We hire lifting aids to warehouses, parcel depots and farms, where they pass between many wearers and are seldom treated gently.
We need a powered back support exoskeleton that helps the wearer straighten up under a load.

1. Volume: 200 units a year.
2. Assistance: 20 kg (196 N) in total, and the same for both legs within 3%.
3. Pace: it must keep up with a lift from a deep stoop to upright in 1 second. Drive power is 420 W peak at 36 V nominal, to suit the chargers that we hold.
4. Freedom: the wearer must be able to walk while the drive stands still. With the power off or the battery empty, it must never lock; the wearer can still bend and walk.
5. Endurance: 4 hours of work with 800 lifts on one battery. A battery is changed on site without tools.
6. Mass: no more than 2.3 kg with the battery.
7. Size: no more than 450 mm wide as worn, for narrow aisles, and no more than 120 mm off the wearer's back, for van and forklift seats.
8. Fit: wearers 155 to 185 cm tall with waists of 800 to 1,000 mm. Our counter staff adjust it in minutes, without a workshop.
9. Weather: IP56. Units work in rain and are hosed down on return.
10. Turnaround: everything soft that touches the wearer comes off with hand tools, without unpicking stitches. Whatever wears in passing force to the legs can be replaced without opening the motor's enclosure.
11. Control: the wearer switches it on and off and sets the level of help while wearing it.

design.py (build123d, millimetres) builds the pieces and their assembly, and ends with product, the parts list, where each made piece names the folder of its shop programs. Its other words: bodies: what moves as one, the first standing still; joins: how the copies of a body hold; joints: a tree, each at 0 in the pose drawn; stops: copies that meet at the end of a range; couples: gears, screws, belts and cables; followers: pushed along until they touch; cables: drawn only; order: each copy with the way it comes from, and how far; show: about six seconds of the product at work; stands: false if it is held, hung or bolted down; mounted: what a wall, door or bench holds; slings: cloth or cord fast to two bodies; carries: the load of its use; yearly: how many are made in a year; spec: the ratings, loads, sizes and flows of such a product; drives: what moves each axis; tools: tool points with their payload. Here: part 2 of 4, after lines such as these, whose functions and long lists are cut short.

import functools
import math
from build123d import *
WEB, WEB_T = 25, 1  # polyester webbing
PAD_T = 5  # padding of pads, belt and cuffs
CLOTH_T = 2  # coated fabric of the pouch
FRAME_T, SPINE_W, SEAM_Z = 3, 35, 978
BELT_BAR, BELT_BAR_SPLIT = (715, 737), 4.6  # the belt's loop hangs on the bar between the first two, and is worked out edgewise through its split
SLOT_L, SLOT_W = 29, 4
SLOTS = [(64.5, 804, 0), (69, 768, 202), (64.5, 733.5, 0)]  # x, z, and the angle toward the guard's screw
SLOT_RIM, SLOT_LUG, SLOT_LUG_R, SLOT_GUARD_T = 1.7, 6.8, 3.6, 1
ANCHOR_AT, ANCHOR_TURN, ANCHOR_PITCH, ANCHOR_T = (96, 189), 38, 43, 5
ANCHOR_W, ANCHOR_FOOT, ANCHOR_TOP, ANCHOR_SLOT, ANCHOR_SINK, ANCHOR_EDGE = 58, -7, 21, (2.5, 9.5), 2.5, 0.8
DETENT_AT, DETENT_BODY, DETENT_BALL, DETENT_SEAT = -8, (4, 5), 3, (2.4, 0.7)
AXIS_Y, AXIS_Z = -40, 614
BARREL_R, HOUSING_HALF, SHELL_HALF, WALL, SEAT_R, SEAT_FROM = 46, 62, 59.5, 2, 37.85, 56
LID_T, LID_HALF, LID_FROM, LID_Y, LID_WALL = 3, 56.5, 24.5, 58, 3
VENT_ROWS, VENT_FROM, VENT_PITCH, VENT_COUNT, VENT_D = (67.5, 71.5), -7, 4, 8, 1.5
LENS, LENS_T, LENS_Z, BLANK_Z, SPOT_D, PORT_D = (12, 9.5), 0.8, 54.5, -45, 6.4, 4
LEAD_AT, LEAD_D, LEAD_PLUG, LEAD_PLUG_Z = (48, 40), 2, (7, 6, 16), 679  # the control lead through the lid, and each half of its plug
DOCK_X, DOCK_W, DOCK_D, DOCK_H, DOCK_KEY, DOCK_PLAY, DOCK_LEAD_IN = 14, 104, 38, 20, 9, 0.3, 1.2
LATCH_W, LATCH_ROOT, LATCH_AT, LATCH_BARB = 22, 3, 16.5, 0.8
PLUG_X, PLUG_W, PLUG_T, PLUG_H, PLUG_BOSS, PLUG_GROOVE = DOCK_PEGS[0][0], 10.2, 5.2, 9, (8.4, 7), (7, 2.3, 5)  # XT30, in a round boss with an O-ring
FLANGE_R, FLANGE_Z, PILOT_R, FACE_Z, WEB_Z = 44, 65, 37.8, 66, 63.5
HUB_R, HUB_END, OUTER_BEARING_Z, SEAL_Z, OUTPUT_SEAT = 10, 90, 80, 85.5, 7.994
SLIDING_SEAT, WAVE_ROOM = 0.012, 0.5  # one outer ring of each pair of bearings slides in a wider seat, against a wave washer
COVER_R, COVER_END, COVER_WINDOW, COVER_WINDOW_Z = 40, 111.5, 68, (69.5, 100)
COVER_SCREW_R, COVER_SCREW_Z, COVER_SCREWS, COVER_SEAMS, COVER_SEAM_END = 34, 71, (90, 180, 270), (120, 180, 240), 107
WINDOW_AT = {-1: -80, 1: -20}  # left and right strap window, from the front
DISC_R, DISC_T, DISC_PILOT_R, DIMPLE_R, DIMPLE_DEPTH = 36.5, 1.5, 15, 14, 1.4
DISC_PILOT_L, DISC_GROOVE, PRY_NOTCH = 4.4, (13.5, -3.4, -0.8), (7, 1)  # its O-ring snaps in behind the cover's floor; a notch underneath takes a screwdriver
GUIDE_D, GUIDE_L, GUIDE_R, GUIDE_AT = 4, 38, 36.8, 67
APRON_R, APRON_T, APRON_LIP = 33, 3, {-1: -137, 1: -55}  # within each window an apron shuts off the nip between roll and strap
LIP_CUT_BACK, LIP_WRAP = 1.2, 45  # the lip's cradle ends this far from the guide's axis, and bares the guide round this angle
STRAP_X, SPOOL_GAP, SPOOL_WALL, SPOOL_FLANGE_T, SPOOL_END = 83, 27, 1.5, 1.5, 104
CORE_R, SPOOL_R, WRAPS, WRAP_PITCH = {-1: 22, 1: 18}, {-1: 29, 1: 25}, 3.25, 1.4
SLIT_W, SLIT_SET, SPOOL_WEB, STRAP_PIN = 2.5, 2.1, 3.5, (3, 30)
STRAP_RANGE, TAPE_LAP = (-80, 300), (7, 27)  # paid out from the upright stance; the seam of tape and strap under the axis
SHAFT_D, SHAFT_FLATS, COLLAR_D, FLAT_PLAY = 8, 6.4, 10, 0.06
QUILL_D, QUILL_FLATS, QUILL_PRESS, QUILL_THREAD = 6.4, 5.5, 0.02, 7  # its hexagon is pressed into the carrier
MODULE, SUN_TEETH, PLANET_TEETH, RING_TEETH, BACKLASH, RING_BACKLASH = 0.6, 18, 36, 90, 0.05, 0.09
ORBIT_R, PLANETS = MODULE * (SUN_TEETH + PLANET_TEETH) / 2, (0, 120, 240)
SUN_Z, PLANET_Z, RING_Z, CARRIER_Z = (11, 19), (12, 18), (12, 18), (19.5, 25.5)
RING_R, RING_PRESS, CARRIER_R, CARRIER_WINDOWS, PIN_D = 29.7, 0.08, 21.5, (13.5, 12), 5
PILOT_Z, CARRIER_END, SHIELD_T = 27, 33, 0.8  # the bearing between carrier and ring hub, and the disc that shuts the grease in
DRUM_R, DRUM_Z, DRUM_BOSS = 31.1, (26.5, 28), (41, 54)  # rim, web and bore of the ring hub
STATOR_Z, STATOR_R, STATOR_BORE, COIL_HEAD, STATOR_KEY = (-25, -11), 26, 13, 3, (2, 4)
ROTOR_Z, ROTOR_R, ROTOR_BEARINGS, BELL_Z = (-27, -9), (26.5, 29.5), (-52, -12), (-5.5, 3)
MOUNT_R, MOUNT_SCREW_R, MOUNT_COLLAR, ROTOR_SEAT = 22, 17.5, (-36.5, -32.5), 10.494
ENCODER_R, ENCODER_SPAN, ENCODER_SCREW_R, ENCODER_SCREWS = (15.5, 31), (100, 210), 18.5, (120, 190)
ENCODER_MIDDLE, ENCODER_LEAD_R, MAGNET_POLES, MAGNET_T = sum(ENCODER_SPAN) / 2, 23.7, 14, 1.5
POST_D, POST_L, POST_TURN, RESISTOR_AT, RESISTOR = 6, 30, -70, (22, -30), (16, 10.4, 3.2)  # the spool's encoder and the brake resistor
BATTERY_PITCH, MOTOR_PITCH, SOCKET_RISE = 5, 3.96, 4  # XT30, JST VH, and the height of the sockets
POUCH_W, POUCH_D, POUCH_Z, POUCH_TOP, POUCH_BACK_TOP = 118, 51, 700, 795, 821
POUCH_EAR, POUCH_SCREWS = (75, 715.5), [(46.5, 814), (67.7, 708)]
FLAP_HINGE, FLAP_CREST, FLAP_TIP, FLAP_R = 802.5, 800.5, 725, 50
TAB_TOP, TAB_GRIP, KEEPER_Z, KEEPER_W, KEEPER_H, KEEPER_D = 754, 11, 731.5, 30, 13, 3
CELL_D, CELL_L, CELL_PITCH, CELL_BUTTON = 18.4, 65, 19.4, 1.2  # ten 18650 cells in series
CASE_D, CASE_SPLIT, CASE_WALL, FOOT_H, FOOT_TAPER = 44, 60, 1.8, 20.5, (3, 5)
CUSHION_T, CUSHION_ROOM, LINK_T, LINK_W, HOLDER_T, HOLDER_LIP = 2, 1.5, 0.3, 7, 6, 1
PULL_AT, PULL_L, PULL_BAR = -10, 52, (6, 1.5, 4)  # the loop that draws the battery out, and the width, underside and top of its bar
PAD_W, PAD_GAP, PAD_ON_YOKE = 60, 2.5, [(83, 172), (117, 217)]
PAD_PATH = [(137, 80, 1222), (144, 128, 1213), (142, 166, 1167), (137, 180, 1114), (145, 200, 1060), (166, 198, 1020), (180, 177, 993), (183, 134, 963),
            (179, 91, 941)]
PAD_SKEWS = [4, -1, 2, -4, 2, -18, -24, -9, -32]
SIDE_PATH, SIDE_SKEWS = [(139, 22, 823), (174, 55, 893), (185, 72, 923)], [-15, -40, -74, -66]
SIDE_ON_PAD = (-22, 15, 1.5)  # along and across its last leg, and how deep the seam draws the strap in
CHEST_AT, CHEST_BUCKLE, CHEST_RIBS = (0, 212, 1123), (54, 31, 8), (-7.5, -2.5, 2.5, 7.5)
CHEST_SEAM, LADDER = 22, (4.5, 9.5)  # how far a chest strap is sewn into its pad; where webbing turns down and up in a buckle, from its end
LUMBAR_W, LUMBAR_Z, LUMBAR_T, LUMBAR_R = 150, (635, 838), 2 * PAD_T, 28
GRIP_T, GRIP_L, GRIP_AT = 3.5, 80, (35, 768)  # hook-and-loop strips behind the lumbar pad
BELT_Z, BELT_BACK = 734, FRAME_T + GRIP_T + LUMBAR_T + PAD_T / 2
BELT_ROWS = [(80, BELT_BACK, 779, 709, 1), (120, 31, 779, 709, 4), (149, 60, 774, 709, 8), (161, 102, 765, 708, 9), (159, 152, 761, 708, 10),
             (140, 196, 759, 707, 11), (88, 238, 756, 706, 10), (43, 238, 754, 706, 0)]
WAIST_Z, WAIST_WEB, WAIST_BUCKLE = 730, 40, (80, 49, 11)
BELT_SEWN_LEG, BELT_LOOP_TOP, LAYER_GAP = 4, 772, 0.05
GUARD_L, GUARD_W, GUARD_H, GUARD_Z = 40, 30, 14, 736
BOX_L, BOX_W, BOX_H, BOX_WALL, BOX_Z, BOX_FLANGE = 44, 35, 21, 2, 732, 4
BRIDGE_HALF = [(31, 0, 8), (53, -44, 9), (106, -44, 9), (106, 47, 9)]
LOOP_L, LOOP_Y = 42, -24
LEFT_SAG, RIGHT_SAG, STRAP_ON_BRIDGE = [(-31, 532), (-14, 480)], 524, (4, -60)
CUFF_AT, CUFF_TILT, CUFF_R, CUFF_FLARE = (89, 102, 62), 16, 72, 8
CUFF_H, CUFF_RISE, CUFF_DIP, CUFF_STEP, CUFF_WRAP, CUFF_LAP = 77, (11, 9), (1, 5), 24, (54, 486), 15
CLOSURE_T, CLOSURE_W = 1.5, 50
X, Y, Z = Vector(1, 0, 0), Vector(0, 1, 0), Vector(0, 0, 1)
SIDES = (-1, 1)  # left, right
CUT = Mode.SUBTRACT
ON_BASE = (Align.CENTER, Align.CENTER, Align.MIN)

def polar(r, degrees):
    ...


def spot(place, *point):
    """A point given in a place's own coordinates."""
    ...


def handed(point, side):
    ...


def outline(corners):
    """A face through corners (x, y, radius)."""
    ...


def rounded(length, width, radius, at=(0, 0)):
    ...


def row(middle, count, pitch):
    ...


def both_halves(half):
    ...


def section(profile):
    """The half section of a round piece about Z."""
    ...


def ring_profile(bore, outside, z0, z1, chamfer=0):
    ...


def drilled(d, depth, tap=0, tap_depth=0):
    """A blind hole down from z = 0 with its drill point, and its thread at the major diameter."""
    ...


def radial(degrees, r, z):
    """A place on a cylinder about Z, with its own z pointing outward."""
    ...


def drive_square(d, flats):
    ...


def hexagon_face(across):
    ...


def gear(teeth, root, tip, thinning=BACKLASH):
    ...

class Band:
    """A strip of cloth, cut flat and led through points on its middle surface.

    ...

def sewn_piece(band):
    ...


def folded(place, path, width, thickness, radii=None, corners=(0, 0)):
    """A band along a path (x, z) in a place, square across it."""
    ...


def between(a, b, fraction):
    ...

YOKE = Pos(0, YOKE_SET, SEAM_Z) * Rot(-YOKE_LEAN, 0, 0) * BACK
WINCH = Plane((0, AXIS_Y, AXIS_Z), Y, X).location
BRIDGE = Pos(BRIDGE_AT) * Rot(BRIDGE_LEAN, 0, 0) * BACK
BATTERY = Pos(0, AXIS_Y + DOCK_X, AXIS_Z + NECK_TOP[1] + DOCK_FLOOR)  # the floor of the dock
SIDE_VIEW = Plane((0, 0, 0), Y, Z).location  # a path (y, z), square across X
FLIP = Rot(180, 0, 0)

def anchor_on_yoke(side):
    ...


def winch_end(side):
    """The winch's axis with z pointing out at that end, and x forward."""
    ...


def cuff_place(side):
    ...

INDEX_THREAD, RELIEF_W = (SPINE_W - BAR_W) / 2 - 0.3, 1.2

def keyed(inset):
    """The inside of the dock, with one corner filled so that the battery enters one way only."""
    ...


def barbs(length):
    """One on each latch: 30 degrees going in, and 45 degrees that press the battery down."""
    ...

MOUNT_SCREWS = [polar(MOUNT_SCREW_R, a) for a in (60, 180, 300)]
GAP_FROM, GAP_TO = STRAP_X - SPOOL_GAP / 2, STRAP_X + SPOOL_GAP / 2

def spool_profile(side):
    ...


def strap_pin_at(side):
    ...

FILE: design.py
def make_spool(side):
    """A cup over the bulkhead's hub, so that the strap pulls in line with the bearings; the strap's slit lies toward +Y."""
    with BuildPart() as spool:
        revolve(section(spool_profile(side)), Axis.Z)
        extrude(Pos(0, 0, GAP_TO) * drive_square(SHAFT_D + FLAT_PLAY, SHAFT_FLATS + FLAT_PLAY), SPOOL_END - GAP_TO, Z, mode=CUT)
        with BuildSketch(Plane((-SLIT_SET, 0, STRAP_X), Z, Y)):
            SlotOverall(SPOOL_GAP - 0.4, SLIT_W)
        extrude(amount=CORE_R[side] + 1, mode=CUT)
        with Locations((*strap_pin_at(side), GAP_TO + SPOOL_WEB)):
            Hole(STRAP_PIN[0] / 2, SPOOL_WEB + 1)
    return spool.part


def make_left_spool():
    return make_spool(-1)


def make_right_spool():
    return make_spool(1)


def guide_places(side):
    """One strap guide is the lip of the apron, and one lies at the window's other edge."""
    return [polar(APRON_R, side * (APRON_LIP[side] - WINDOW_AT[side])), polar(GUIDE_R, GUIDE_AT)]


def make_spool_cover(side):
    """The strap window lies toward +X."""
    inner, floor, lip = COVER_R - WALL, COVER_END - DISC_T, side * (APRON_LIP[side] - WINDOW_AT[side])
    with BuildPart() as cover:
        revolve(section([(inner, FLANGE_Z, 0.4), (COVER_R, FLANGE_Z, 0.8), (COVER_R, COVER_END), (DISC_R + 0.2, COVER_END), (DISC_R + 0.2, floor),
                         (DISC_PILOT_R + 0.2, floor, 0.7), (DISC_PILOT_R + 0.2, floor - 2), (inner, floor - 2)]), Axis.Z)
        fillet(cover.edges().filter_by(GeomType.CIRCLE).group_by(Axis.Z)[-1].sort_by(SortBy.RADIUS)[-1], 2.5)
        with Locations((*guide_places(side)[1], FACE_Z)):  # cradle of the outer guide
            Cylinder(3.1, floor - FACE_Z - 1, align=ON_BASE)
        with BuildSketch(Plane.XY.offset(COVER_WINDOW_Z[0])):
            Polygon((0, 0), *(polar(2 * COVER_R, a * COVER_WINDOW) for a in (-1, 0, 1)), align=None)
        extrude(amount=COVER_WINDOW_Z[1] - COVER_WINDOW_Z[0], mode=CUT)
        edge, (apron_in, apron_out) = Rot(0, 0, -COVER_WINDOW - 3), row(APRON_R, 2, APRON_T)
        revolve(edge * section(ring_profile(apron_in, apron_out, FACE_Z, floor - 1)), Axis.Z, lip + COVER_WINDOW + 3)
        revolve(edge * section(ring_profile(apron_in, inner + 0.5, FACE_Z, floor - 1)), Axis.Z, 2.5)
        # the strap bears on the lip, so a web ties the apron to the rim, which sits on the bulkhead's spigot
        revolve(edge * section(ring_profile(apron_in, inner + 0.5, FACE_Z, COVER_WINDOW_Z[0])), Axis.Z, lip + COVER_WINDOW)
        with Locations((*guide_places(side)[0], FACE_Z)):  # cradle of the lip, cut back where the strap runs
            Cylinder(3.1, floor - FACE_Z - 1, align=ON_BASE)
            for turn, low in ((0, FACE_Z), (LIP_WRAP, COVER_WINDOW_Z[0])):
                with Locations(Rot(0, 0, -side * WINDOW_AT[side] - turn) * Pos(side * (LIP_CUT_BACK + 1), 0, low - FACE_Z)):
                    Box(2, 6, COVER_WINDOW_Z[1] - low, align=ON_BASE, mode=CUT)
        with Locations([(x, y, FLANGE_Z) for x, y in guide_places(side)]):
            Cylinder(GUIDE_D / 2 + 0.15, GUIDE_L + 1.4, align=ON_BASE, mode=CUT)
        with Locations([(*polar(COVER_R + 0.9, a), FLANGE_Z) for a in COVER_SEAMS]):
            Cylinder(1.5, COVER_SEAM_END - FLANGE_Z, align=ON_BASE, mode=CUT)
        with Locations([(*polar(COVER_SCREW_R, a), FACE_Z) for a in COVER_SCREWS]):
            Cylinder(4.2, floor - FACE_Z - 1, align=ON_BASE)
        with Locations([(*polar(COVER_SCREW_R, a), COVER_SCREW_Z) for a in COVER_SCREWS]):
            Cylinder(3, floor - COVER_SCREW_Z, align=ON_BASE, mode=CUT)
            Hole(1.7, 6)
        with Locations(Rot(0, 0, side * (-90 - WINDOW_AT[side]))):  # underneath: the notch for the disc, and a drain
            with Locations((COVER_R, 0, floor - PRY_NOTCH[1])):
                Box(2 * PRY_NOTCH[0], PRY_NOTCH[0], 2 * DISC_T, align=ON_BASE, mode=CUT)
            with Locations(radial(0, COVER_R + 1, SPOOL_END)):
                Hole(1.5, COVER_R - APRON_R + 4)
    return cover.part


def make_left_spool_cover():
    return make_spool_cover(-1)


def make_right_spool_cover():
    return make_spool_cover(1)


DIMPLE = [(DIMPLE_R, DISC_T), (DIMPLE_R - 8, DISC_T - DIMPLE_DEPTH), (0, DISC_T - DIMPLE_DEPTH)]
SNAP_R, SNAP_FROM, SNAP_TO = DISC_GROOVE
DISC_HOLLOW = 25
# A screwdriver in the notch lifts it off, which bares the screws of cover and spool.
END_DISC = [(0, -DISC_T), (DISC_HOLLOW / 2, -DISC_T), (DISC_HOLLOW / 2, -DISC_PILOT_L), (DISC_PILOT_R, -DISC_PILOT_L, 0.4), (DISC_PILOT_R, SNAP_FROM),
            (SNAP_R, SNAP_FROM), (SNAP_R, SNAP_TO),
            (DISC_PILOT_R, SNAP_TO), (DISC_PILOT_R, 0), (DISC_R, 0), (DISC_R, DISC_T), *DIMPLE]
# One sleeve lies between the inner rings and one under the seal, so that the spool's screw clamps through solid steel.
SHAFT_SLEEVE = ring_profile(SHAFT_D / 2 + 0.01, COLLAR_D / 2, 0, OUTER_BEARING_Z - WEB_Z - 5, 0.3)
STRAP_GUIDE = [(0, 0), (GUIDE_D / 2, 0), (GUIDE_D / 2, GUIDE_L), (0, GUIDE_L)]


def turned_piece(profile):
    with BuildPart() as piece:
        revolve(section(profile), Axis.Z)
    return piece.part


def make_end_disc():
    return turned_piece(END_DISC)


def make_shaft_sleeve():
    return turned_piece(SHAFT_SLEEVE)


def make_strap_guide():
    return turned_piece(STRAP_GUIDE)


# ---------------------------------------------------------------- motor and gearing
MOUNT = [(10.75, -WEB_Z, 0.3), (MOUNT_R, -WEB_Z, 0.3), (MOUNT_R, 5 - WEB_Z, 0.3), (12, 5 - WEB_Z), (12, MOUNT_COLLAR[0]), (MOUNT_R - 1, MOUNT_COLLAR[0], 0.3),
         (MOUNT_R - 1, MOUNT_COLLAR[1], 0.3), (15, MOUNT_COLLAR[1]), (15, STATOR_Z[0]), (STATOR_BORE - 0.02, STATOR_Z[0]),
         (STATOR_BORE - 0.02, ROTOR_BEARINGS[1] + 5, 0.5),
         (ROTOR_SEAT, ROTOR_BEARINGS[1] + 5, 0.3), (ROTOR_SEAT, ROTOR_BEARINGS[1]), (9.25, ROTOR_BEARINGS[1]), (9.25, ROTOR_BEARINGS[0] + 5 + WAVE_ROOM),
         (ROTOR_SEAT + SLIDING_SEAT, ROTOR_BEARINGS[0] + 5 + WAVE_ROOM), (ROTOR_SEAT + SLIDING_SEAT, ROTOR_BEARINGS[0]), (10.75, ROTOR_BEARINGS[0] - 1)]
KEY_AT = radial(15, STATOR_BORE + 1, STATOR_Z[0] + 3)  # a dowel clocks the stator, and with it its leads
MOUNT_TAPS = [(x, -y) for x, y in MOUNT_SCREWS]
ENCODER_TAPS = [polar(ENCODER_SCREW_R, a) for a in ENCODER_SCREWS]


def make_motor_mount():
    with BuildPart() as mount:
        revolve(section(MOUNT), Axis.Z)
        with Locations([Pos(x, y, -WEB_Z) * FLIP for x, y in MOUNT_TAPS]):
            Hole(1.5, 6)
        with Locations([(x, y, MOUNT_COLLAR[1]) for x, y in ENCODER_TAPS]):
            Hole(1, 5)
        with Locations(KEY_AT):
            Hole(STATOR_KEY[0] / 2 - 0.005, 6)
    return mount.part


def make_stator():
    with BuildPart() as stator:
        with BuildSketch(Plane.XY.offset(STATOR_Z[0])):
            Circle(STATOR_R)
            with PolarLocations(STATOR_R - 3, 12, 15):
                Rectangle(12, 1.8, mode=CUT)
            Circle(STATOR_BORE, mode=CUT)
            with PolarLocations(STATOR_BORE, 1, 15):
                Rectangle(2.4, STATOR_KEY[0] + 0.05, mode=CUT)
        extrude(amount=STATOR_Z[1] - STATOR_Z[0])
        with Locations((0, 0, sum(STATOR_Z) / 2)), PolarLocations(STATOR_R - 5, 12):  # coils
            Box(7.5, 7.5, STATOR_Z[1] - STATOR_Z[0] + 2 * COIL_HEAD)
    return stator.part


def make_magnet_rotor():
    with BuildPart() as rotor:
        revolve(section(ring_profile(*ROTOR_R, *ROTOR_Z)), Axis.Z)
        with Locations((0, 0, sum(ROTOR_Z) / 2)), PolarLocations(ROTOR_R[0], MAGNET_POLES):  # gaps between the magnets
            Box(3, 1.5, ROTOR_Z[1] - ROTOR_Z[0], mode=CUT)
    return rotor.part


def make_encoder_magnet():
    return turned_piece(ring_profile(*ROTOR_R, 0, MAGNET_T))


BELL_SEAT = ROTOR_R[1] + 0.02
ROTOR_BELL = [(5.98, BELL_Z[0], 0.3), (ROTOR_R[0] + 0.5, BELL_Z[0]), (ROTOR_R[0] + 0.5, ROTOR_Z[1]), (BELL_SEAT, ROTOR_Z[1]), (BELL_SEAT, ROTOR_Z[1] - 6, 0.3),
              (31, ROTOR_Z[1] - 6, 0.3),
              (31, BELL_Z[0] + 2, 1), (9, BELL_Z[0] + 2), (9, BELL_Z[1], 0.5), (5.98, BELL_Z[1], 0.3)]
ROTOR_SPACER = ring_profile(6.02, 7.25, ROTOR_BEARINGS[1] + 5, BELL_Z[0])
ROTOR_TUBE = ring_profile(6.05, 7.25, ROTOR_BEARINGS[0] + 5, ROTOR_BEARINGS[1])  # between the inner rings
SUN_TIP, SUN_ROOT = MODULE * (SUN_TEETH / 2 + 1) - 0.05, MODULE * (SUN_TEETH / 2 - 1.25)
SUN_BORE = (3.4, 3.75, -4)  # under the teeth, under the bearings, and the step
SUN_SHAFT = [(SUN_BORE[1], ROTOR_BEARINGS[0] - 1.5), (7.25, ROTOR_BEARINGS[0] - 1.5, 0.3), (7.25, ROTOR_BEARINGS[0]), (6, ROTOR_BEARINGS[0]),
             (6, BELL_Z[1], 0.4), (4.5, BELL_Z[1]),
             (4.5, SUN_Z[0]), (SUN_TIP, SUN_Z[0]), (SUN_TIP, SUN_Z[1], 0.3), (SUN_BORE[0], SUN_Z[1]), (SUN_BORE[0], SUN_BORE[2]), SUN_BORE[1:]]
PLANET_TIP, PLANET_ROOT = MODULE * (PLANET_TEETH / 2 + 1), MODULE * (PLANET_TEETH / 2 - 1.25)
PLANET_SEAT = 5.495  # N6 for the bearing
PLANET = [(PLANET_SEAT, PLANET_Z[0], 0.3), (PLANET_TIP, PLANET_Z[0], 0.3), (PLANET_TIP, PLANET_Z[1], 0.3), (4.5, PLANET_Z[1]), (4.5, PLANET_Z[0] + 5),
          (PLANET_SEAT, PLANET_Z[0] + 5)]
RING_TIP, RING_ROOT = MODULE * (RING_TEETH / 2 - 0.85), MODULE * (RING_TEETH / 2 + 1.25)
RING_GEAR = [(RING_TIP - 0.2, RING_Z[0]), (RING_R, RING_Z[0], 0.3), (RING_R, RING_Z[1], 0.3), (RING_TIP - 0.2, RING_Z[1])]
RING_PHASE = 180 / RING_TEETH
PILOT_SEAT = 9.508  # the outer ring of the 6800 slides in it
CARRIER = [(2.7, CARRIER_Z[0]), (CARRIER_R, CARRIER_Z[0], 0.5), (CARRIER_R, CARRIER_Z[1], 0.5), (6.2, CARRIER_Z[1]), (6.2, PILOT_Z), (5.003, PILOT_Z),
           (5.003, CARRIER_END, 0.4), (2.7, CARRIER_END)]
PIN_HEAD, PIN_HOLE, PIN_TAP = PLANET_Z[0] - 1, PIN_D - 0.03, (1.6, 5.5, 2, 4.5)
PLANET_PIN = [(0, PIN_HEAD), (3.3, PIN_HEAD, 0.2), (3.3, PLANET_Z[0]), (PIN_D / 2, PLANET_Z[0]), (PIN_D / 2, CARRIER_Z[1], 0.4), (0, CARRIER_Z[1])]
PLANET_SPACER = ring_profile(PIN_D / 2 + 0.03, 3.3, PLANET_Z[0] + 5, CARRIER_Z[0])
HUB_BORE, RING_SEAT, HUB_LIP = (COLLAR_D - 0.04) / 2, RING_R - RING_PRESS / 2, PIN_HEAD - 2.5  # pressed over the knurls of short shaft and ring gear
RING_HUB = [(HUB_BORE, DRUM_BOSS[1], 0.4), (HUB_BORE, DRUM_BOSS[0]), (7, DRUM_BOSS[0]), (7, CARRIER_END), (PILOT_SEAT, CARRIER_END), (PILOT_SEAT, DRUM_Z[0], 0.4),
            (RING_R - 0.9, DRUM_Z[0]), (RING_R - 0.9, RING_Z[1]), (RING_SEAT, RING_Z[1]), (RING_SEAT, RING_Z[0]), (RING_R + 0.1, RING_Z[0] - 0.5), (RING_R + 0.1, HUB_LIP),
            (DRUM_R, HUB_LIP, 0.3), (DRUM_R, DRUM_Z[1], 0.3), (ROTOR_R[0] - 0.03, DRUM_Z[1]), (ROTOR_R[0] - 0.03, DRUM_Z[1] + 0.6), (11.5, DRUM_Z[1] + 0.6), (11.5, CARRIER_END + 2, 0.5),
            (9, CARRIER_END + 2), (9, DRUM_BOSS[1], 0.5)]
SPOOL_ENCODER = Rot(0, 0, POST_TURN) * Pos(0, 0, WEB_Z - POST_L) * FLIP
SENSOR_POST, POST_TAPS = [(0, 0), (POST_D / 2, 0, 0.3), (POST_D / 2, POST_L, 0.3), (0, POST_L)], (PIN_TAP, (2.5, 10, 3, 8.5))
SHAFT_END = SPOOL_END - 0.3
OUTPUT_END = [(COLLAR_D / 2, WEB_Z), (SHAFT_D / 2, WEB_Z), (SHAFT_D / 2, SHAFT_END, 0.4), (0, SHAFT_END)]
SHORT_SHAFT = [(0, DRUM_BOSS[0]), (COLLAR_D / 2, DRUM_BOSS[0], 0.5), (COLLAR_D / 2, DRUM_BOSS[1]), (6, DRUM_BOSS[1]), (6, DRUM_BOSS[1] + 2),
               (COLLAR_D / 2, DRUM_BOSS[1] + 3), *OUTPUT_END]
QUILL_END, QUILL_SEAT = -CARRIER_END - QUILL_THREAD, -CARRIER_END  # the nut seats on the end of the hexagon
LONG_SHAFT = [(0, QUILL_END), (2, QUILL_END, 0.45), (2, QUILL_SEAT - RELIEF_W), (1.5, QUILL_SEAT - RELIEF_W), (1.5, QUILL_SEAT), (QUILL_D / 2, QUILL_SEAT, 0.3),
              (QUILL_D / 2, WEB_Z - 5), (COLLAR_D / 2, WEB_Z - 3), *OUTPUT_END]
END_HOLE = (3.3, 10.5, 4, 9)


def make_rotor_bell():
    return turned_piece(ROTOR_BELL)


def make_rotor_spacer():
    return turned_piece(ROTOR_SPACER)


def make_rotor_tube():
    return turned_piece(ROTOR_TUBE)


def toothed(profile, teeth, root, tip, z0, z1):
    with BuildPart() as wheel:
        revolve(section(profile), Axis.Z)
        with BuildSketch(Plane.XY.offset(z0)):
            Circle(tip + 2)
            add(gear(teeth, root, tip + 0.1), mode=CUT)
        extrude(amount=z1 - z0, mode=CUT)
    return wheel.part


def make_sun_shaft():
    return toothed(SUN_SHAFT, SUN_TEETH, SUN_ROOT, SUN_TIP, *SUN_Z)


def make_planet():
    return toothed(PLANET, PLANET_TEETH, PLANET_ROOT, PLANET_TIP, *PLANET_Z)


def make_ring_gear():
    with BuildPart() as ring:
        revolve(section(RING_GEAR), Axis.Z)
        extrude(Pos(0, 0, RING_Z[0]) * Rot(0, 0, RING_PHASE) * gear(RING_TEETH, RING_TIP, RING_ROOT, -RING_BACKLASH), RING_Z[1] - RING_Z[0], Z, mode=CUT)
    return ring.part


def make_carrier():
    with BuildPart() as carrier:
        revolve(section(CARRIER), Axis.Z)
        extrude(Pos(0, 0, CARRIER_Z[0]) * hexagon_face(QUILL_FLATS - QUILL_PRESS), CARRIER_END - CARRIER_Z[0], Z, mode=CUT)
        with Locations((0, 0, CARRIER_Z[1])):
            with PolarLocations(ORBIT_R, len(PLANETS)):
                Hole(PIN_HOLE / 2)
            with PolarLocations(CARRIER_WINDOWS[0], len(PLANETS), 60):
                Hole(CARRIER_WINDOWS[1] / 2)
    return carrier.part


def make_planet_pin():
    with BuildPart() as pin:
        revolve(section(PLANET_PIN), Axis.Z)
        with Locations(Pos(0, 0, PIN_HEAD) * FLIP):
            add(drilled(*PIN_TAP), mode=CUT)
    return pin.part


def shield_sketch():
    with BuildSketch() as shield:
        Circle(RING_R - 0.3)
        Circle(SUN_TIP + 0.25, mode=CUT)
        with PolarLocations(ORBIT_R, len(PLANETS)):
            Circle(1.05, mode=CUT)
    return shield.sketch


def make_gear_shield():
    """It turns with the carrier within the lip of the ring hub, which is filled with 4 g of lithium grease, NLGI 2."""
    with BuildPart() as shield:
        extrude(shield_sketch(), SHIELD_T)
    return shield.part


def make_sensor_post():
    with BuildPart() as post:
        revolve(section(SENSOR_POST), Axis.Z)
        for place, tap in zip((FLIP, Pos(0, 0, POST_L)), POST_TAPS):
            with Locations(place):
                add(drilled(*tap), mode=CUT)
    return post.part


def make_planet_spacer():
    return turned_piece(PLANET_SPACER)


def make_ring_hub():
    return turned_piece(RING_HUB)


def output_shaft(profile, hexagon_to=None):
    """The spool sits on a square, and is held by a screw in the end."""
    with BuildPart() as shaft:
        revolve(section(profile), Axis.Z)
        with Locations((0, 0, GAP_TO)), PolarLocations(SHAFT_FLATS / 2 + 2, 4):
            Box(4, 12, SHAFT_END - GAP_TO, align=ON_BASE, mode=CUT)
        if hexagon_to:
            with Locations((0, 0, QUILL_SEAT)), PolarLocations(QUILL_FLATS / 2 + 2, 6, 30):
                Box(4, 12, hexagon_to - QUILL_SEAT, align=ON_BASE, mode=CUT)
        with Locations((0, 0, SHAFT_END)):
            add(drilled(*END_HOLE), mode=CUT)
    return shaft.part


def make_short_shaft():
    return output_shaft(SHORT_SHAFT)


def make_long_shaft():
    return output_shaft(LONG_SHAFT, -CARRIER_Z[0])


# ---------------------------------------------------------------- shoulder harness
@functools.cache
def shoulder_pad(side):
    start = [spot(YOKE, side * x, s, -FRAME_T - PAD_GAP - PAD_T / 2) for x, s in PAD_ON_YOKE]
    toward_body = spot(YOKE, 0, 0, -1) - YOKE.position
    return Band(start + [handed(p, side) for p in PAD_PATH], [toward_body, *(side * s for s in PAD_SKEWS)], PAD_W, PAD_T, corners=(16, 8))

def on_pad(side, leg, fraction, along=0, across=0, sunk=0):
    """Where webbing lies on the outside of a shoulder pad."""
    return spot(shoulder_pad(side).face_of(leg, fraction), along, side * across, sunk - (PAD_T + WEB_T) / 2)


@functools.cache
def shoulder_tab(side):
    """It loops round the anchor's bar and is sewn to the pad."""
    anchor, under, over = YOKE * anchor_on_yoke(side), -WEB_T / 2, ANCHOR_T + WEB_T / 2
    loop = [(ANCHOR_TOP + 7, under), (ANCHOR_SLOT[0] + 1.5, under), (ANCHOR_SLOT[0] + 1.5, over), (ANCHOR_TOP + 0.5, over)]
    points = [spot(anchor, 0, v, n) for v, n in loop] + [on_pad(side, 1, 0.26, across=-1), on_pad(side, 1, 0.64, across=-2)]
    first = YOKE.position - spot(YOKE, 0, 0, 1)
    return Band(points, [-first, 0, 0, 0, shoulder_pad(side).faces[1]], SLOT_L - 1.5, WEB_T, {1: 2, 2: 2, 3: 5})


@functools.cache
def side_run(side):
    """From behind the middle slot of the frame to the end of the pad."""
    x, z, turn = SLOTS[1]
    slot, rear = Pos(x, 0, z) * Rot(0, 180 - turn, 0), -SLOT_GUARD_T - WEB_T / 2
    points = [handed(p, side) for p in [spot(slot, u, rear, 0) for u in (0.8, 20)] + SIDE_PATH] + [on_pad(side, len(PAD_PATH), 1, *SIDE_ON_PAD)]
    return Band(points, [Y, *(side * s for s in SIDE_SKEWS)], WEB, WEB_T)


@functools.cache
def side_strap(side):
    """It is doubled back through the frame's slot, and its tail closes on its inner face with hook and loop at the length that fits."""
    run, round_frame, gap = side_run(side), FRAME_T + SLOT_GUARD_T + WEB_T, WEB_T + CLOSURE_T
    tail = [between(run.beside(2, gap), run.beside(3, gap), 0.7), run.beside(2, gap), run.beside(1, round_frame, gap), run.beside(0, round_frame)]
    radii = {1: run.radius_beside(2, gap), 2: 10, 3: 1, 4: 1} | {k + 4: run.radius_beside(k, 0) for k in range(1, len(run.faces))}
    return Band(tail + run.points, [*(-n for n in run.faces[2::-1]), 0, *run.faces], WEB, WEB_T, radii)


@functools.cache
def side_closure(side):
    run, gap = side_run(side), (WEB_T + CLOSURE_T) / 2
    before, corner, after = (run.beside(k, gap) for k in (1, 2, 3))
    return Band([between(corner, before, 0.7), corner, between(corner, after, 0.65)], run.faces[1:3], WEB - 2, CLOSURE_T,
                {1: run.radius_beside(2, gap) + (WEB_T - CLOSURE_T) / 2})


def ladder(buckle):
    """Webbing round the locking bar of a buckle, from its tail to its standing part: (from the buckle's middle, outward)."""
    length, _, thick = buckle
    down, up = (length / 2 - x for x in LADDER)
    low, high = (WEB_T - thick) / 2, thick / 2 - 1.5
    return [(down, low + WEB_T + LAYER_GAP), (down, high), (up, high), (up, low)]


@functools.cache
def chest_strap(side):
    """Its tail is drawn through the buckle; its other end is bar-tacked between the pad's two facings."""
    loop = [handed(Vector(CHEST_AT) + Vector(x, y, 0), side) for x, y in ladder(CHEST_BUCKLE)]
    pad, gap = shoulder_pad(side), WEB_T + LAYER_GAP
    seam = [spot(pad.face_of(4, 1), 0, side * (x - PAD_W / 2), pad.bends[4].sag()) for x in (-3, CHEST_SEAM)]
    face = (pad.faces[4] + pad.faces[5]).normalized()
    run = Band([loop[-1], loop[-1] + X * side * 40, *seam], [Y, 0, -face], WEB, WEB_T, {1: 20, 2: 5})
    tail = [between(run.beside(1, gap), run.beside(2, gap), 0.8), run.beside(1, gap)]
    radii = {1: run.radius_beside(1, gap), **dict.fromkeys(range(2, 6), 1), 6: 20, 7: 5}
    return Band(tail + loop + run.points[1:], [-run.faces[1], -Y, 0, 0, 0, *run.faces], WEB, WEB_T, radii)


def make_left_shoulder_pad():
    return sewn_piece(shoulder_pad(-1))


def make_right_shoulder_pad():
    return sewn_piece(shoulder_pad(1))


def make_left_shoulder_tab():
    return sewn_piece(shoulder_tab(-1))


def make_right_shoulder_tab():
    return sewn_piece(shoulder_tab(1))


def make_left_side_strap():
    return sewn_piece(side_strap(-1))


def make_right_side_strap():
    return sewn_piece(side_strap(1))


def make_left_side_closure():
    return sewn_piece(side_closure(-1))


def make_right_side_closure():
    return sewn_piece(side_closure(1))


def make_left_chest_strap():
    return sewn_piece(chest_strap(-1))


def make_right_chest_strap():
    return sewn_piece(chest_strap(1))


# ---------------------------------------------------------------- waist
@functools.cache
def waist_belt():
    """From the left end round the back to the right end; its legs face outward."""
    rows = [(-x, *rest) for x, *rest in BELT_ROWS[::-1]] + BELT_ROWS
    leans = [row[4] for row in BELT_ROWS[:-1]]
    points = [Vector(x, y, BELT_Z) for x, y, *_ in rows]
    faces = [(b - a).normalized().cross(Z) + Z * math.tan(math.radians(lean)) for a, b, lean in zip(points, points[1:], [*leans[::-1], 0, *leans])]
    return Band(points, faces, [(top - BELT_Z, BELT_Z - bottom) for _, _, top, bottom, _ in rows], PAD_T, {1: 20, len(rows) - 2: 20}, corners=(4, 4))


def on_belt(leg, z, fraction=0.5):
    """A place on the outside of the right half of the belt; its legs count from the back."""
    return waist_belt().face_of(len(BELT_ROWS) + leg, fraction) * Pos(0, z - BELT_Z, PAD_T / 2)


def waist_buckle_place():
    """It lies outside the belt, whose ends lap behind it on a slim wearer."""
    return on_belt(len(BELT_ROWS) - 2, WAIST_Z, 1) * Pos(BELT_ROWS[-1][0], 0, WAIST_BUCKLE[2] / 2)


@functools.cache
def belt_end(side):
    """Sewn on at the hip, it runs free over the belt's end and through the buckle; with its tail the girth is set from 700 to 1150."""
    belt, first, low = waist_belt(), len(BELT_ROWS) + BELT_SEWN_LEG, BELT_Z - WAIST_Z
    under, over = (PAD_T + WEB_T) / 2, (PAD_T + 3 * WEB_T) / 2 + LAYER_GAP

    def layer(gap, start):
        points = [belt.beside(k, gap) for k in range(first, first + 3)]
        return [between(*points[:2], start), *points[1:]], [belt.radius_beside(k, gap) for k in (first + 1, first + 2)]

    (standing, inner), (tail, outer) = layer(under, 0.3), layer(over, 0.4)
    loop = [spot(waist_buckle_place(), -x, low, z) for x, z in ladder(WAIST_BUCKLE)[::-1]]
    points, faces = [handed(p, side) for p in standing + loop + tail[::-1]], [handed(n, side) for n in belt.faces[first:]]
    widths = [(WAIST_WEB / 2 - side * low, WAIST_WEB / 2 + side * low)] * len(points)
    return Band(points, [*faces, 0, 0, 0, *(-n for n in faces[::-1])], widths, WEB_T, dict(enumerate([*inner, 1, 1, 1, 1, *outer[::-1]], 1)))


@functools.cache
def belt_loop():
    """Round the frame's bar, and stitched through lumbar pad and belt; it takes the pull that the hips bear."""
    (low, high), clear, outer = BELT_BAR, WEB_T / 2 + 0.35, FRAME_T + GRIP_T - WEB_T / 2
    inner = outer - WEB_T - LAYER_GAP
    path = [(outer, BELT_LOOP_TOP), (outer, low - clear), (-clear, low - clear), (-clear, high + clear), (inner, high + clear), (inner, BELT_LOOP_TOP)]
    return folded(SIDE_VIEW, path, WAIST_WEB, WEB_T, dict.fromkeys(range(1, 5), 1))


def lumbar_sketch():
    return rounded(LUMBAR_W, LUMBAR_Z[1] - LUMBAR_Z[0], LUMBAR_R)


def make_waist_belt():
    return sewn_piece(waist_belt())


def make_left_belt_end():
    return sewn_piece(belt_end(-1))


def make_right_belt_end():
    return sewn_piece(belt_end(1))


def make_belt_loop():
    return sewn_piece(belt_loop())


def make_lumbar_pad():
    with BuildPart() as pad:
        extrude(lumbar_sketch(), PAD_T)
    return pad.part


def guard_section(x, width, height):
    return Plane((x, 0, 0), Y, X) * outline(both_halves([(width / 2, 0, 0), (width / 2, 0.35 * height, 3), (0.24 * width, height, 5)]))


def make_lead_guard():
    """A domed shell over the control lead; its nose enters the notch of the next."""
    half, waist = GUARD_L / 2, (-9, 4)
    with BuildPart() as guard:
        loft([guard_section(x, GUARD_W, h) for x,
              h in ((-half, 0.7 * GUARD_H), (-half + 8, GUARD_H), (waist[1] + 5, GUARD_H))] + [guard_section(half + 4, 0.8 * GUARD_W, 0.75 * GUARD_H)], ruled=True)
        extrude(outline(both_halves([(GUARD_W / 2, -half - 1, 2), (GUARD_W / 2, half - 4, 3), (4, half + 4, 6)])).rotate(Axis.Z, -90), GUARD_H, Z,
                mode=Mode.INTERSECT)
        with Locations((-half - 7, 0, 0)):
            Cone(12, 16, GUARD_H, align=ON_BASE, mode=CUT)
        extrude(guard_section(waist[0], GUARD_W + 4, GUARD_H + 2) - guard_section(waist[0], GUARD_W - 2.4, GUARD_H - 1.2), waist[1] - waist[0], X, mode=CUT)
        extrude(guard_section(-half + 10, GUARD_W - 10, GUARD_H - 3.5), 20, X, mode=CUT)
        Box(2 * GUARD_L, 6, 12, mode=CUT)
        with Locations([(x, end * (GUARD_W / 2 - 3.4), GUARD_H) for x in (-6, 1) for end in SIDES]):  # stitch holes
            Hole(0.8)
    return guard.part


# The case is bonded shut on the pilot of its base, whose flange is then sewn to the belt
BOX_INLET = Plane((-BOX_L / 2, GUARD_Z - BOX_Z, BOX_WALL + 6), z_dir=X).location
POWER_KEY = Plane((BOX_L / 2, -3, BOX_H / 2 + 1), z_dir=X).location
LEVEL_KEYS = [Plane((x, BOX_W / 2, BOX_H / 2 + 1), z_dir=Y).location for x in (-9, 5)]


def make_control_case():
    with BuildPart() as case:
        with Locations((0, 0, BOX_WALL)):
            Box(BOX_L, BOX_W, BOX_H - BOX_WALL, align=ON_BASE)
        chamfer(case.edges().filter_by(Axis.Z), 4)
        fillet(case.faces().sort_by(Axis.Z)[-1].edges(), 2)
        with BuildSketch():
            RectangleRounded(BOX_L - 2 * BOX_WALL, BOX_W - 2 * BOX_WALL, 5)
        extrude(amount=BOX_H - BOX_WALL, mode=CUT)
        with Locations(POWER_KEY):
            Hole(5.1, 3)
        with Locations(LEVEL_KEYS):
            Hole(3.1, 3)
        with Locations(BOX_INLET):  # seat of the grommet
            Cylinder(3.8, LID_T, align=ON_BASE)
            Cylinder(2.25, LID_T, align=ON_BASE, mode=CUT)
    return case.part


def make_control_base():
    with BuildPart() as base:
        Box(BOX_L, BOX_W + 2 * BOX_FLANGE, BOX_WALL, align=ON_BASE)
        chamfer(base.edges().filter_by(Axis.Z), 4)
        with BuildSketch(Plane.XY.offset(BOX_WALL)):
            RectangleRounded(BOX_L - 2 * BOX_WALL - 0.4, BOX_W - 2 * BOX_WALL - 0.4, 5)
            offset(amount=-1.2, mode=CUT)
        extrude(amount=2)
        with Locations((0, 0, BOX_WALL)), GridLocations(8, BOX_W + BOX_FLANGE - 0.4, 4, 2):  # stitch holes, outside the case
            Hole(0.8)
    return base.part


# ---------------------------------------------------------------- pouch
POUCH_MID = POUCH_W / 2 - CLOTH_T / 2
POUCH_FRONT = -POUCH_D - CLOTH_T  # the outside of the flap


def pouch_back_sketch():
    ear, ear_top = POUCH_EAR
    with BuildSketch() as back:
        add(outline(both_halves([(ear, POUCH_Z, 4), (ear, ear_top, 4), (POUCH_W / 2, ear_top, 1), (POUCH_W / 2, POUCH_BACK_TOP, 9)])))
        with Locations([(side * x, z) for side in SIDES for x, z in POUCH_SCREWS]):
            Circle(1.7, mode=CUT)
        add(rounded(WAIST_WEB + 3, BELT_BAR[1] - BELT_BAR[0] + 6, 2, (0, sum(BELT_BAR) / 2)), mode=CUT)  # room for the belt's loop
    return Pos(0, -POUCH_Z) * back.sketch


def pouch_floor_sketch():
    with BuildSketch() as floor:
        add(outline(both_halves([(POUCH_W / 2, -POUCH_D, 4 + CLOTH_T), (POUCH_W / 2, -CLOTH_T, 0)])))
        add(rounded(DOCK_W + 1, DOCK_D + 1, 4.5, (0, AXIS_Y + DOCK_X)), mode=CUT)
    return floor.sketch


@functools.cache
def pouch_wall():
    low, front = POUCH_Z + CLOTH_T, CLOTH_T / 2 - POUCH_D
    path = [(-POUCH_MID, -CLOTH_T), (-POUCH_MID, front), (POUCH_MID, front), (POUCH_MID, -CLOTH_T)]
    tops = [FLAP_HINGE - CLOTH_T / 2, POUCH_TOP, POUCH_TOP, FLAP_HINGE - CLOTH_T / 2]
    return folded(Plane((0, 0, low), X, Y).location, path, [(0, top - low) for top in tops], CLOTH_T, {1: 4, 2: 4})


@functools.cache
def pouch_flap():
    front = POUCH_FRONT + CLOTH_T / 2
    return folded(SIDE_VIEW, [(-CLOTH_T, FLAP_HINGE), (front, FLAP_CREST), (front, FLAP_TIP)], POUCH_W, CLOTH_T, {1: 6}, (0, FLAP_R))


@functools.cache
def pouch_tab():
    """Sewn to the pouch's floor and wall; it is drawn up through the buckle on the flap, and closes above it with hook and loop."""
    outer, inner, under = POUCH_FRONT - WEB_T / 2, -POUCH_D - WEB_T / 2, POUCH_Z - WEB_T / 2
    raised, grip = outer - CLOSURE_T, TAB_TOP - TAB_GRIP
    path = [(raised, TAB_TOP), (raised, grip - 0.5), (outer, grip - 4.5), (outer, FLAP_TIP - 2), (inner, FLAP_TIP - 8), (inner, under), (inner + 5.5, under)]
    return folded(SIDE_VIEW, path, WEB, WEB_T, {1: 2, 2: 2, 3: 3, 4: 3, 5: 1})


def make_pouch_back():
    with BuildPart() as back:
        extrude(pouch_back_sketch(), CLOTH_T)
    return back.part


def make_pouch_floor():
    with BuildPart() as floor:
        extrude(pouch_floor_sketch(), CLOTH_T)
    return floor.part


def make_pouch_wall():
    return sewn_piece(pouch_wall())


def make_pouch_flap():
    return sewn_piece(pouch_flap())


def make_pouch_tab():
    return sewn_piece(pouch_tab())


def make_pouch_buckle():
    with BuildPart() as buckle:
        with BuildSketch():
            RectangleRounded(KEEPER_W + KEEPER_D, KEEPER_H + KEEPER_D, 3)
            RectangleRounded(KEEPER_W - KEEPER_D, KEEPER_H - KEEPER_D, 1, mode=CUT)
        extrude(amount=KEEPER_D + WEB_T)
        fillet(buckle.faces().sort_by(Axis.Z)[-1].edges(), 0.9)
        Box(WEB + 1, 2 * KEEPER_H, 2 * WEB_T, mode=CUT)
    return buckle.part


# ---------------------------------------------------------------- legs
def wrap_sides(side):
    """The strap's roll as quarter turns from the core outward: the way that each faces, and its distance from the axis."""
    count = round(4 * WRAPS)
    return [(90 - 90 * side + 90 * side * (count - k), CORE_R[side] + 0.55 + k * WRAP_PITCH / 4) for k in range(count + 1)]


def spool_place(side):
    return winch_end(side) * Rot(0, 0, side * wrap_sides(side)[0][0] - 90)


def tape_y(side):
    return AXIS_Y + side * wrap_sides(side)[-1][1]


def webbing(side, path, radii):
    points = [Vector(side * STRAP_X, y, z) for y, z in path]
    return Band(points, [(b - a).cross(X) for a, b in zip(points, points[1:])], WEB, WEB_T, radii)


@functools.cache
def spool_tape(side):
    """Sewn round its pin, where it bears on the inside of the spool, led out through the slit and wound on."""
    px, py = strap_pin_at(side)
    wraps = wrap_sides(side)
    curl = [(px - 0.8, py + 2.05), (px + 2.05, py + 2.05), (px + 2.05, py - 2.05), (-SLIT_SET, py - 2.05), (-SLIT_SET, wraps[0][1])]
    points = [spot(spool_place(side), x, y, STRAP_X) for x, y in curl]
    radii = dict.fromkeys(range(1, len(curl)), 1)
    for (a, h), (b, k) in zip(wraps, wraps[1:]):
        radii[len(points)] = (h + k) / 2 - 0.55 - WEB_T / 2
        points.append(spot(WINCH, Vector(polar(h, a)) + Vector(polar(k, b))))
    return webbing(side, [(p.Y, p.Z) for p in points] + [(tape_y(side), AXIS_Z - TAPE_LAP[1])], radii)


@functools.cache
def leg_strap(side):
    """Bar-tacked behind its tape, then down over the bridge to the cuff."""
    y = tape_y(side) - WEB_T
    sag = [(y, AXIS_Z - 33), *LEFT_SAG] if side < 0 else [(y, RIGHT_SAG)]
    on_bridge = [spot(BRIDGE, 0, along, WEB_T / 2) for along in STRAP_ON_BRIDGE]
    on_cuff = [spot(cuff_place(side), 0, -CUFF_R - (PAD_T + WEB_T) / 2, cuff_widths(270)[0] + h) for h in (8, -CUFF_LAP)]
    return webbing(side, [(y, AXIS_Z - TAPE_LAP[0]), *sag, *((p.Y, p.Z) for p in on_bridge + on_cuff)], {1: 25} if side < 0 else {})


def cuff_band(first, last, inset, thickness, widths, corners):
    """A flared wrap about Z from one angle to another; inset(angle) is how far it lies inside the outer layer."""
    angles = range(first - CUFF_STEP, last + 2 * CUFF_STEP, CUFF_STEP)
    reach = [CUFF_R - inset(a) for a in angles]
    step = math.radians(CUFF_STEP)
    points = [Vector(r, (s - r * math.cos(step)) / math.sin(step), 0).rotate(Axis.Z, a) for a, r, s in zip(angles, reach, reach[1:])]
    faces = [Vector(*polar(1, a), math.tan(math.radians(CUFF_FLARE)) * math.cos(math.radians(a)) ** 2) for a in angles[1:-1]]
    return Band(points, faces, [widths(a + CUFF_STEP / 2) for a in angles[:-1]], thickness, corners=corners)


def cuff_widths(angle):
    """Above and below the middle: the cuff is tall over the shin and low behind the knee."""
    front = math.sin(math.radians(angle))
    return tuple(CUFF_H / 2 + rise * front + dip * (1 - 2 * front ** 2) for rise, dip in zip(CUFF_RISE, CUFF_DIP))


@functools.cache
def cuff():
    lap, steps_out = PAD_T + CLOSURE_T, CUFF_WRAP[1] - 360 + 3 * CUFF_STEP
    return cuff_band(*CUFF_WRAP, lambda a: lap * min(max((steps_out - a) / (3 * CUFF_STEP), 0), 1), PAD_T, cuff_widths, (14, 6))


@functools.cache
def cuff_closure():
    return cuff_band(90 - CUFF_STEP // 2, 90 + CUFF_STEP // 2, lambda a: (PAD_T + CLOSURE_T) / 2, CLOSURE_T, lambda a: (CLOSURE_W / 2, CLOSURE_W / 2), (4, 4))


def bridge_sketch():
    return outline(both_halves(BRIDGE_HALF))


@functools.cache
def bridge_loop():
    low, high, inner = WEB_T / 2, 1.5 * WEB_T, WEB / 2 + 0.5
    half = [(inner, high), (inner + 2.5, low), (LOOP_L / 2, low)]
    return folded(Pos(), [(-x, z) for x, z in half[::-1]] + half, WEB, WEB_T, dict.fromkeys(range(1, 5), 1))


def make_left_spool_tape():
    return sewn_piece(spool_tape(-1))


def make_right_spool_tape():
    return sewn_piece(spool_tape(1))


def make_left_leg_strap():
    return sewn_piece(leg_strap(-1))


def make_right_leg_strap():
    return sewn_piece(leg_strap(1))


def make_cuff():
    return sewn_piece(cuff())


def make_cuff_closure():
    return sewn_piece(cuff_closure())


def make_seat_bridge():
    with BuildPart() as bridge:
        extrude(bridge_sketch(), PAD_T)
    return bridge.part


def make_bridge_loop():
    return sewn_piece(bridge_loop())


# ---------------------------------------------------------------- battery
# It is charged off the suit, through its own socket. The cells in the order of the chain: along the rear row and back along the front row.
CELLS = [(way * x, -way * CELL_PITCH / 2) for way in (1, -1) for x in row(0, 5, CELL_PITCH)]
LEDGE = FOOT_H + CASE_WALL
CELL_FOOT = LEDGE + CUSHION_ROOM
CELL_TOP = CELL_FOOT + CELL_L
CASE_H = CELL_TOP + CUSHION_ROOM + CASE_WALL
BMS_AT, BMS_SIZE = (8, 0, FOOT_TAPER[1]), (64, 26, 6)
SOCKET_H, PACK_VENT_X = 10, -28


def case_block(z0, z1, inset):
    return Solid.extrude(Pos(0, 0, z0) * rounded(DOCK_W - 2 * inset, CASE_D - 2 * inset, 5 - inset), Z * (z1 - z0))


def case_foot(z0, z1, inset):
    """It tapers at its tip, to find the dock."""
    slant, tip = FOOT_TAPER
    sections = [Pos(0, 0, z) * keyed(DOCK_PLAY + inset + more) for z, more in ((z0, slant * (1 - z0 / tip)), (tip, 0), (z1, 0))]
    return Solid.make_loft([s.outer_wire() for s in sections], ruled=True)


def make_battery_tray():
    """Its foot holds the socket and the protection board."""
    (boss_r, boss_h), bore = PLUG_BOSS, PLUG_BOSS[0] + 0.25
    with BuildPart() as tray:
        add(case_block(FOOT_H, CASE_SPLIT, 0))
        add(case_block(CASE_SPLIT, CASE_SPLIT + 2, 0.95))
        add(case_foot(0, FOOT_H, 0))
        add(case_block(LEDGE, CASE_H, CASE_WALL), mode=CUT)
        add(case_foot(CASE_WALL, LEDGE, WALL), mode=CUT)
        add(barbs(LATCH_W + 2), mode=CUT)
        with Locations([(BMS_AT[0], side * 8, 1) for side in SIDES]):  # ribs under the board
            Box(BMS_SIZE[0] - 8, 2, BMS_AT[2] - 1, align=ON_BASE)
        with Locations((PLUG_X, 0)):
            Cylinder(bore + CASE_WALL, boss_h + CASE_WALL, align=ON_BASE)
            Box(PLUG_T + 4, PLUG_W + 4, boss_h + SOCKET_H - 3, align=ON_BASE)
            add(turned_piece([(0, 0), (bore + 0.8, 0), (bore, 1.4), (bore, boss_h + 0.2), (0, boss_h + 0.2)]), mode=CUT)
            Box(PLUG_T + 0.3, PLUG_W + 0.3, FOOT_H, align=ON_BASE, mode=CUT)
    return tray.part


def make_battery_cap():
    width, underside, top = PULL_BAR
    with BuildPart() as cap:
        add(case_block(CASE_SPLIT, CASE_H, 0))
        chamfer(cap.edges().group_by(Axis.Z)[-1], 1)
        add(case_block(CASE_SPLIT, CASE_H - CASE_WALL, CASE_WALL), mode=CUT)
        add(case_block(CASE_SPLIT, CASE_SPLIT + 2.3, 0.8), mode=CUT)
        with Locations((PULL_AT, 0, CASE_H)):
            Box(width, WEB + 9, top, align=ON_BASE)
            Box(width, WEB + 1, underside, align=ON_BASE, mode=CUT)
        with Locations((PACK_VENT_X, 0, CASE_H)), GridLocations(VENT_PITCH, 0, 5, 1):  # vents, over a membrane
            Hole(VENT_D / 2, CASE_WALL)
    return cap.part


@functools.cache
def pull_loop():
    """Its two layers are stitched together behind the bar."""
    bar, low, high = PULL_AT - PULL_BAR[0] / 2 - 1, WEB_T / 2, PULL_BAR[2] + WEB_T / 2 + LAYER_GAP
    lying = low + WEB_T + LAYER_GAP
    path = [(bar + PULL_L, low), (bar, low), (bar, high), (bar + 8, high), (bar + 10.5, lying), (bar + PULL_L, lying)]
    return folded(BATTERY * Pos(0, 0, CASE_H), path, WEB, WEB_T, dict.fromkeys(range(1, 5), 1))


def make_pull_loop():
    return sewn_piece(pull_loop())


def cushion_sketch():
    with BuildSketch() as ring:
        RectangleRounded(DOCK_W - 4, CASE_D - 4, 3)
        RectangleRounded(DOCK_W - 16, CASE_D - 15, 5, mode=CUT)
    return ring.sketch


def make_cell_holder():
    """It caps the ends of the cells; over each plus pole a lip keeps the link off the shoulder of the can."""
    with BuildPart() as holder:
        with BuildSketch():
            with Locations(CELLS):
                Circle(CELL_PITCH / 2 + 0.5)
            with GridLocations(0, CELL_PITCH, 1, 2):  # ears that fill the case's length
                Rectangle(DOCK_W - 2 * CASE_WALL - 0.6, 4)
        extrude(amount=HOLDER_T)
        for k, (x, y) in enumerate(CELLS):
            with Locations((x, y, HOLDER_T)):
                Hole(CELL_D / 2 + 0.15, HOLDER_T - HOLDER_LIP * (k % 2))
                Hole(LINK_W / 2 + 0.5)
    return holder.part


def make_cell_cushion():
    with BuildPart() as cushion:
        extrude(cushion_sketch(), CUSHION_T)
    return cushion.part


def link_sketch():
    return rounded(CELL_PITCH + LINK_W, LINK_W, 2)


def terminal_sketch():
    return rounded(LINK_W + 3, LINK_W - 2, 2, (2, 0))


def make_cell_link():
    with BuildPart() as link:
        extrude(link_sketch(), LINK_T)
    return link.part


def make_cell_terminal():
    with BuildPart() as terminal:
        extrude(terminal_sketch(), LINK_T)
    return terminal.part


def link_places():
    ends = (CELL_TOP, CELL_FOOT - LINK_T)
    return [Pos((a[0] + b[0]) / 2, (a[1] + b[1]) / 2, ends[k % 2]) * Rot(0, 0, 90 * (a[0] == b[0])) for k, (a, b) in enumerate(zip(CELLS, CELLS[1:]))]


# ---------------------------------------------------------------- bought parts
def hexagon(across, top, depth):
    return Solid.extrude(Pos(0, 0, top) * hexagon_face(across), Z * -depth)


HEADS = {  # half section of the head above the shank, and its key
    "ISO7380": lambda d: ([(0.95 * d, 0), (0.95 * d, 0.09 * d), (0.8 * d, 0.3 * d), (0.42 * d, 0.55 * d)], 0.62 * d),
    "ISO4762": lambda d: ([(0.75 * d + 0.4, 0), (0.75 * d + 0.4, d, 0.1 * d)], 0.8 * d),
    "ISO10642": lambda d: ([(1.12 * d, 0)], 0.66 * d),
    "ISO4026": lambda d: ([(d / 2, 0)], 0.5 * d),
}


def make_screw(standard, d, length):
    head, key = HEADS[standard](d)
    under = {"ISO10642": [(d / 2, -0.62 * d)], "ISO4026": []}.get(standard, [(d / 2, 0)])
    with BuildPart() as screw:
        revolve(section([(0, -length), (d / 2, -length, 0.12 * d), *under, *head, (0, head[-1][1])]), Axis.Z)
        add(hexagon(key, head[-1][1], 0.4 * d), mode=CUT)
    return screw.part


def make_nut(d, across, height):
    with BuildPart() as nut:
        add(hexagon(across, height, height))
        Hole(d / 2)
    return nut.part


def make_washer(bore, outside, t):
    return turned_piece(ring_profile(bore / 2, outside / 2, 0, t))


def make_insert(d, length):
    return turned_piece(ring_profile(d / 2, d / 2 + 0.5, -length, 0))


BEARINGS = {688: (8, 10.6, 16, 5), 6801: (12, 14.9, 21, 5), 685: (5, 6.9, 11, 5), 6800: (10, 12.9, 19, 5)}  # bore, over the inner ring, outside, width


def make_bearing_rings(number):
    bore, split, outside, width = BEARINGS[number]
    return [turned_piece([(*corner, 0.25) for corner in ring_profile(a / 2, b / 2, 0, width)]) for a, b in ((bore, split), (split + 0.4, outside))]


def make_shaft_seal():
    return turned_piece([(COLLAR_D / 2, 2.6), (6.2, 1), (7, 3), (7, 0), (8.04, 0), (8.04, 4), (COLLAR_D / 2, 4)])


def make_wave_washer(bore, outside):
    return turned_piece(ring_profile(bore / 2, outside / 2, -0.1, WAVE_ROOM + 0.1))


def make_ball_plunger():
    """Its body, which is sold over size for a reamed hole, and its ball."""
    d, length = DETENT_BODY[0] + 0.08, DETENT_BODY[1]
    with BuildPart() as ball:
        Sphere(DETENT_BALL / 2)
    return turned_piece([(0, -length), (d / 2, -length, 0.3), (d / 2, 0), (DETENT_BALL / 2 + 0.03, 0), (DETENT_BALL / 2 + 0.03, 1 - length), (0, 1 - length)]), ball.part


def make_brake_resistor():
    """TO-220, about its screw hole."""
    length, width, thick = RESISTOR
    with BuildPart() as resistor:
        with Locations((length / 2 - 3.5, 0)):
            Box(length, width, thick, align=ON_BASE)
        Hole(1.6)
        with Locations([(length - 1.5, side * 2.54, thick / 2 + 0.4) for side in SIDES]):
            Box(4, 0.8, 0.8)
    return resistor.part


def make_lead_coupling(mode):
    """The plug has a nose, and the socket a hole for it; they meet at z = 0."""
    width, thick, length = LEAD_PLUG
    with BuildPart() as half:
        extrude(rounded(width, thick, 2), length, Z if mode == Mode.ADD else -Z)
        Cylinder(2, 12, mode=mode)
    return half.part


def make_o_ring(seat_r):
    with BuildPart() as ring:
        Torus(seat_r + 1, 1)
    return ring.part


def make_grommet():
    return turned_piece([(LEAD_D / 2, -1.2), (3.6, -1.2), (3.6, 0), (2.25, 0), (2.25, LID_T), (3.4, LID_T), (2.25, LID_T + 1.5), (LEAD_D / 2, LID_T + 1.5)])


def make_port_plug():
    return turned_piece([(0, -4.5), (PORT_D / 2 - 0.5, -4.5), (PORT_D / 2 + 0.5, -2.7), (PORT_D / 2, -2.7), (PORT_D / 2, 0), (SPOT_D / 2, 0),
                         (SPOT_D / 2, 0.6, 0.3), (0, 0.6)])


def make_cell():
    return turned_piece([(0, 0), (CELL_D / 2, 0, 0.4), (CELL_D / 2, CELL_L - CELL_BUTTON, 0.4), (3.3, CELL_L - CELL_BUTTON), (3.3, CELL_L), (0, CELL_L)])


def make_dowel(d, length):
    return turned_piece([(0, 0), (d / 2, 0, 0.3), (d / 2, length, 0.3), (0, length)])


def make_led():
    with BuildPart() as led:
        revolve(section([(0, 0), (1.9, 0), (1.9, 1), (1.5, 1), (1.5, 5.1, 0.9), (0, 5.1)]), Axis.Z)
        with Locations((0, 0, -2)):
            Box(3, 0.5, 4)
    return led.part


def make_block(length, width, height):
    with BuildPart() as block:
        Box(length, width, height, align=ON_BASE)
    return block.part


def make_battery_plug():
    with BuildPart() as plug:
        Box(PLUG_T, PLUG_W, PLUG_H, align=ON_BASE)
        with Locations([(0, end * BATTERY_PITCH / 2, PLUG_H) for end in SIDES]):
            Cylinder(1, 6, align=ON_BASE)
    return plug.part


def make_battery_socket():
    with BuildPart() as socket:
        Box(PLUG_T, PLUG_W, SOCKET_H, align=ON_BASE)
        with Locations([(0, end * BATTERY_PITCH / 2, 0) for end in SIDES]):
            Cylinder(1, 7, align=ON_BASE, mode=CUT)
    return socket.part


def make_push_button(d, depth):
    return turned_piece([(0, -depth), (d / 2, -depth), (d / 2, 0), (d / 2 + 1.5, 0), (d / 2 + 1, 1), (d / 2 - 0.5, 1), (d / 2 - 0.8, 1.6), (0, 1.6)])
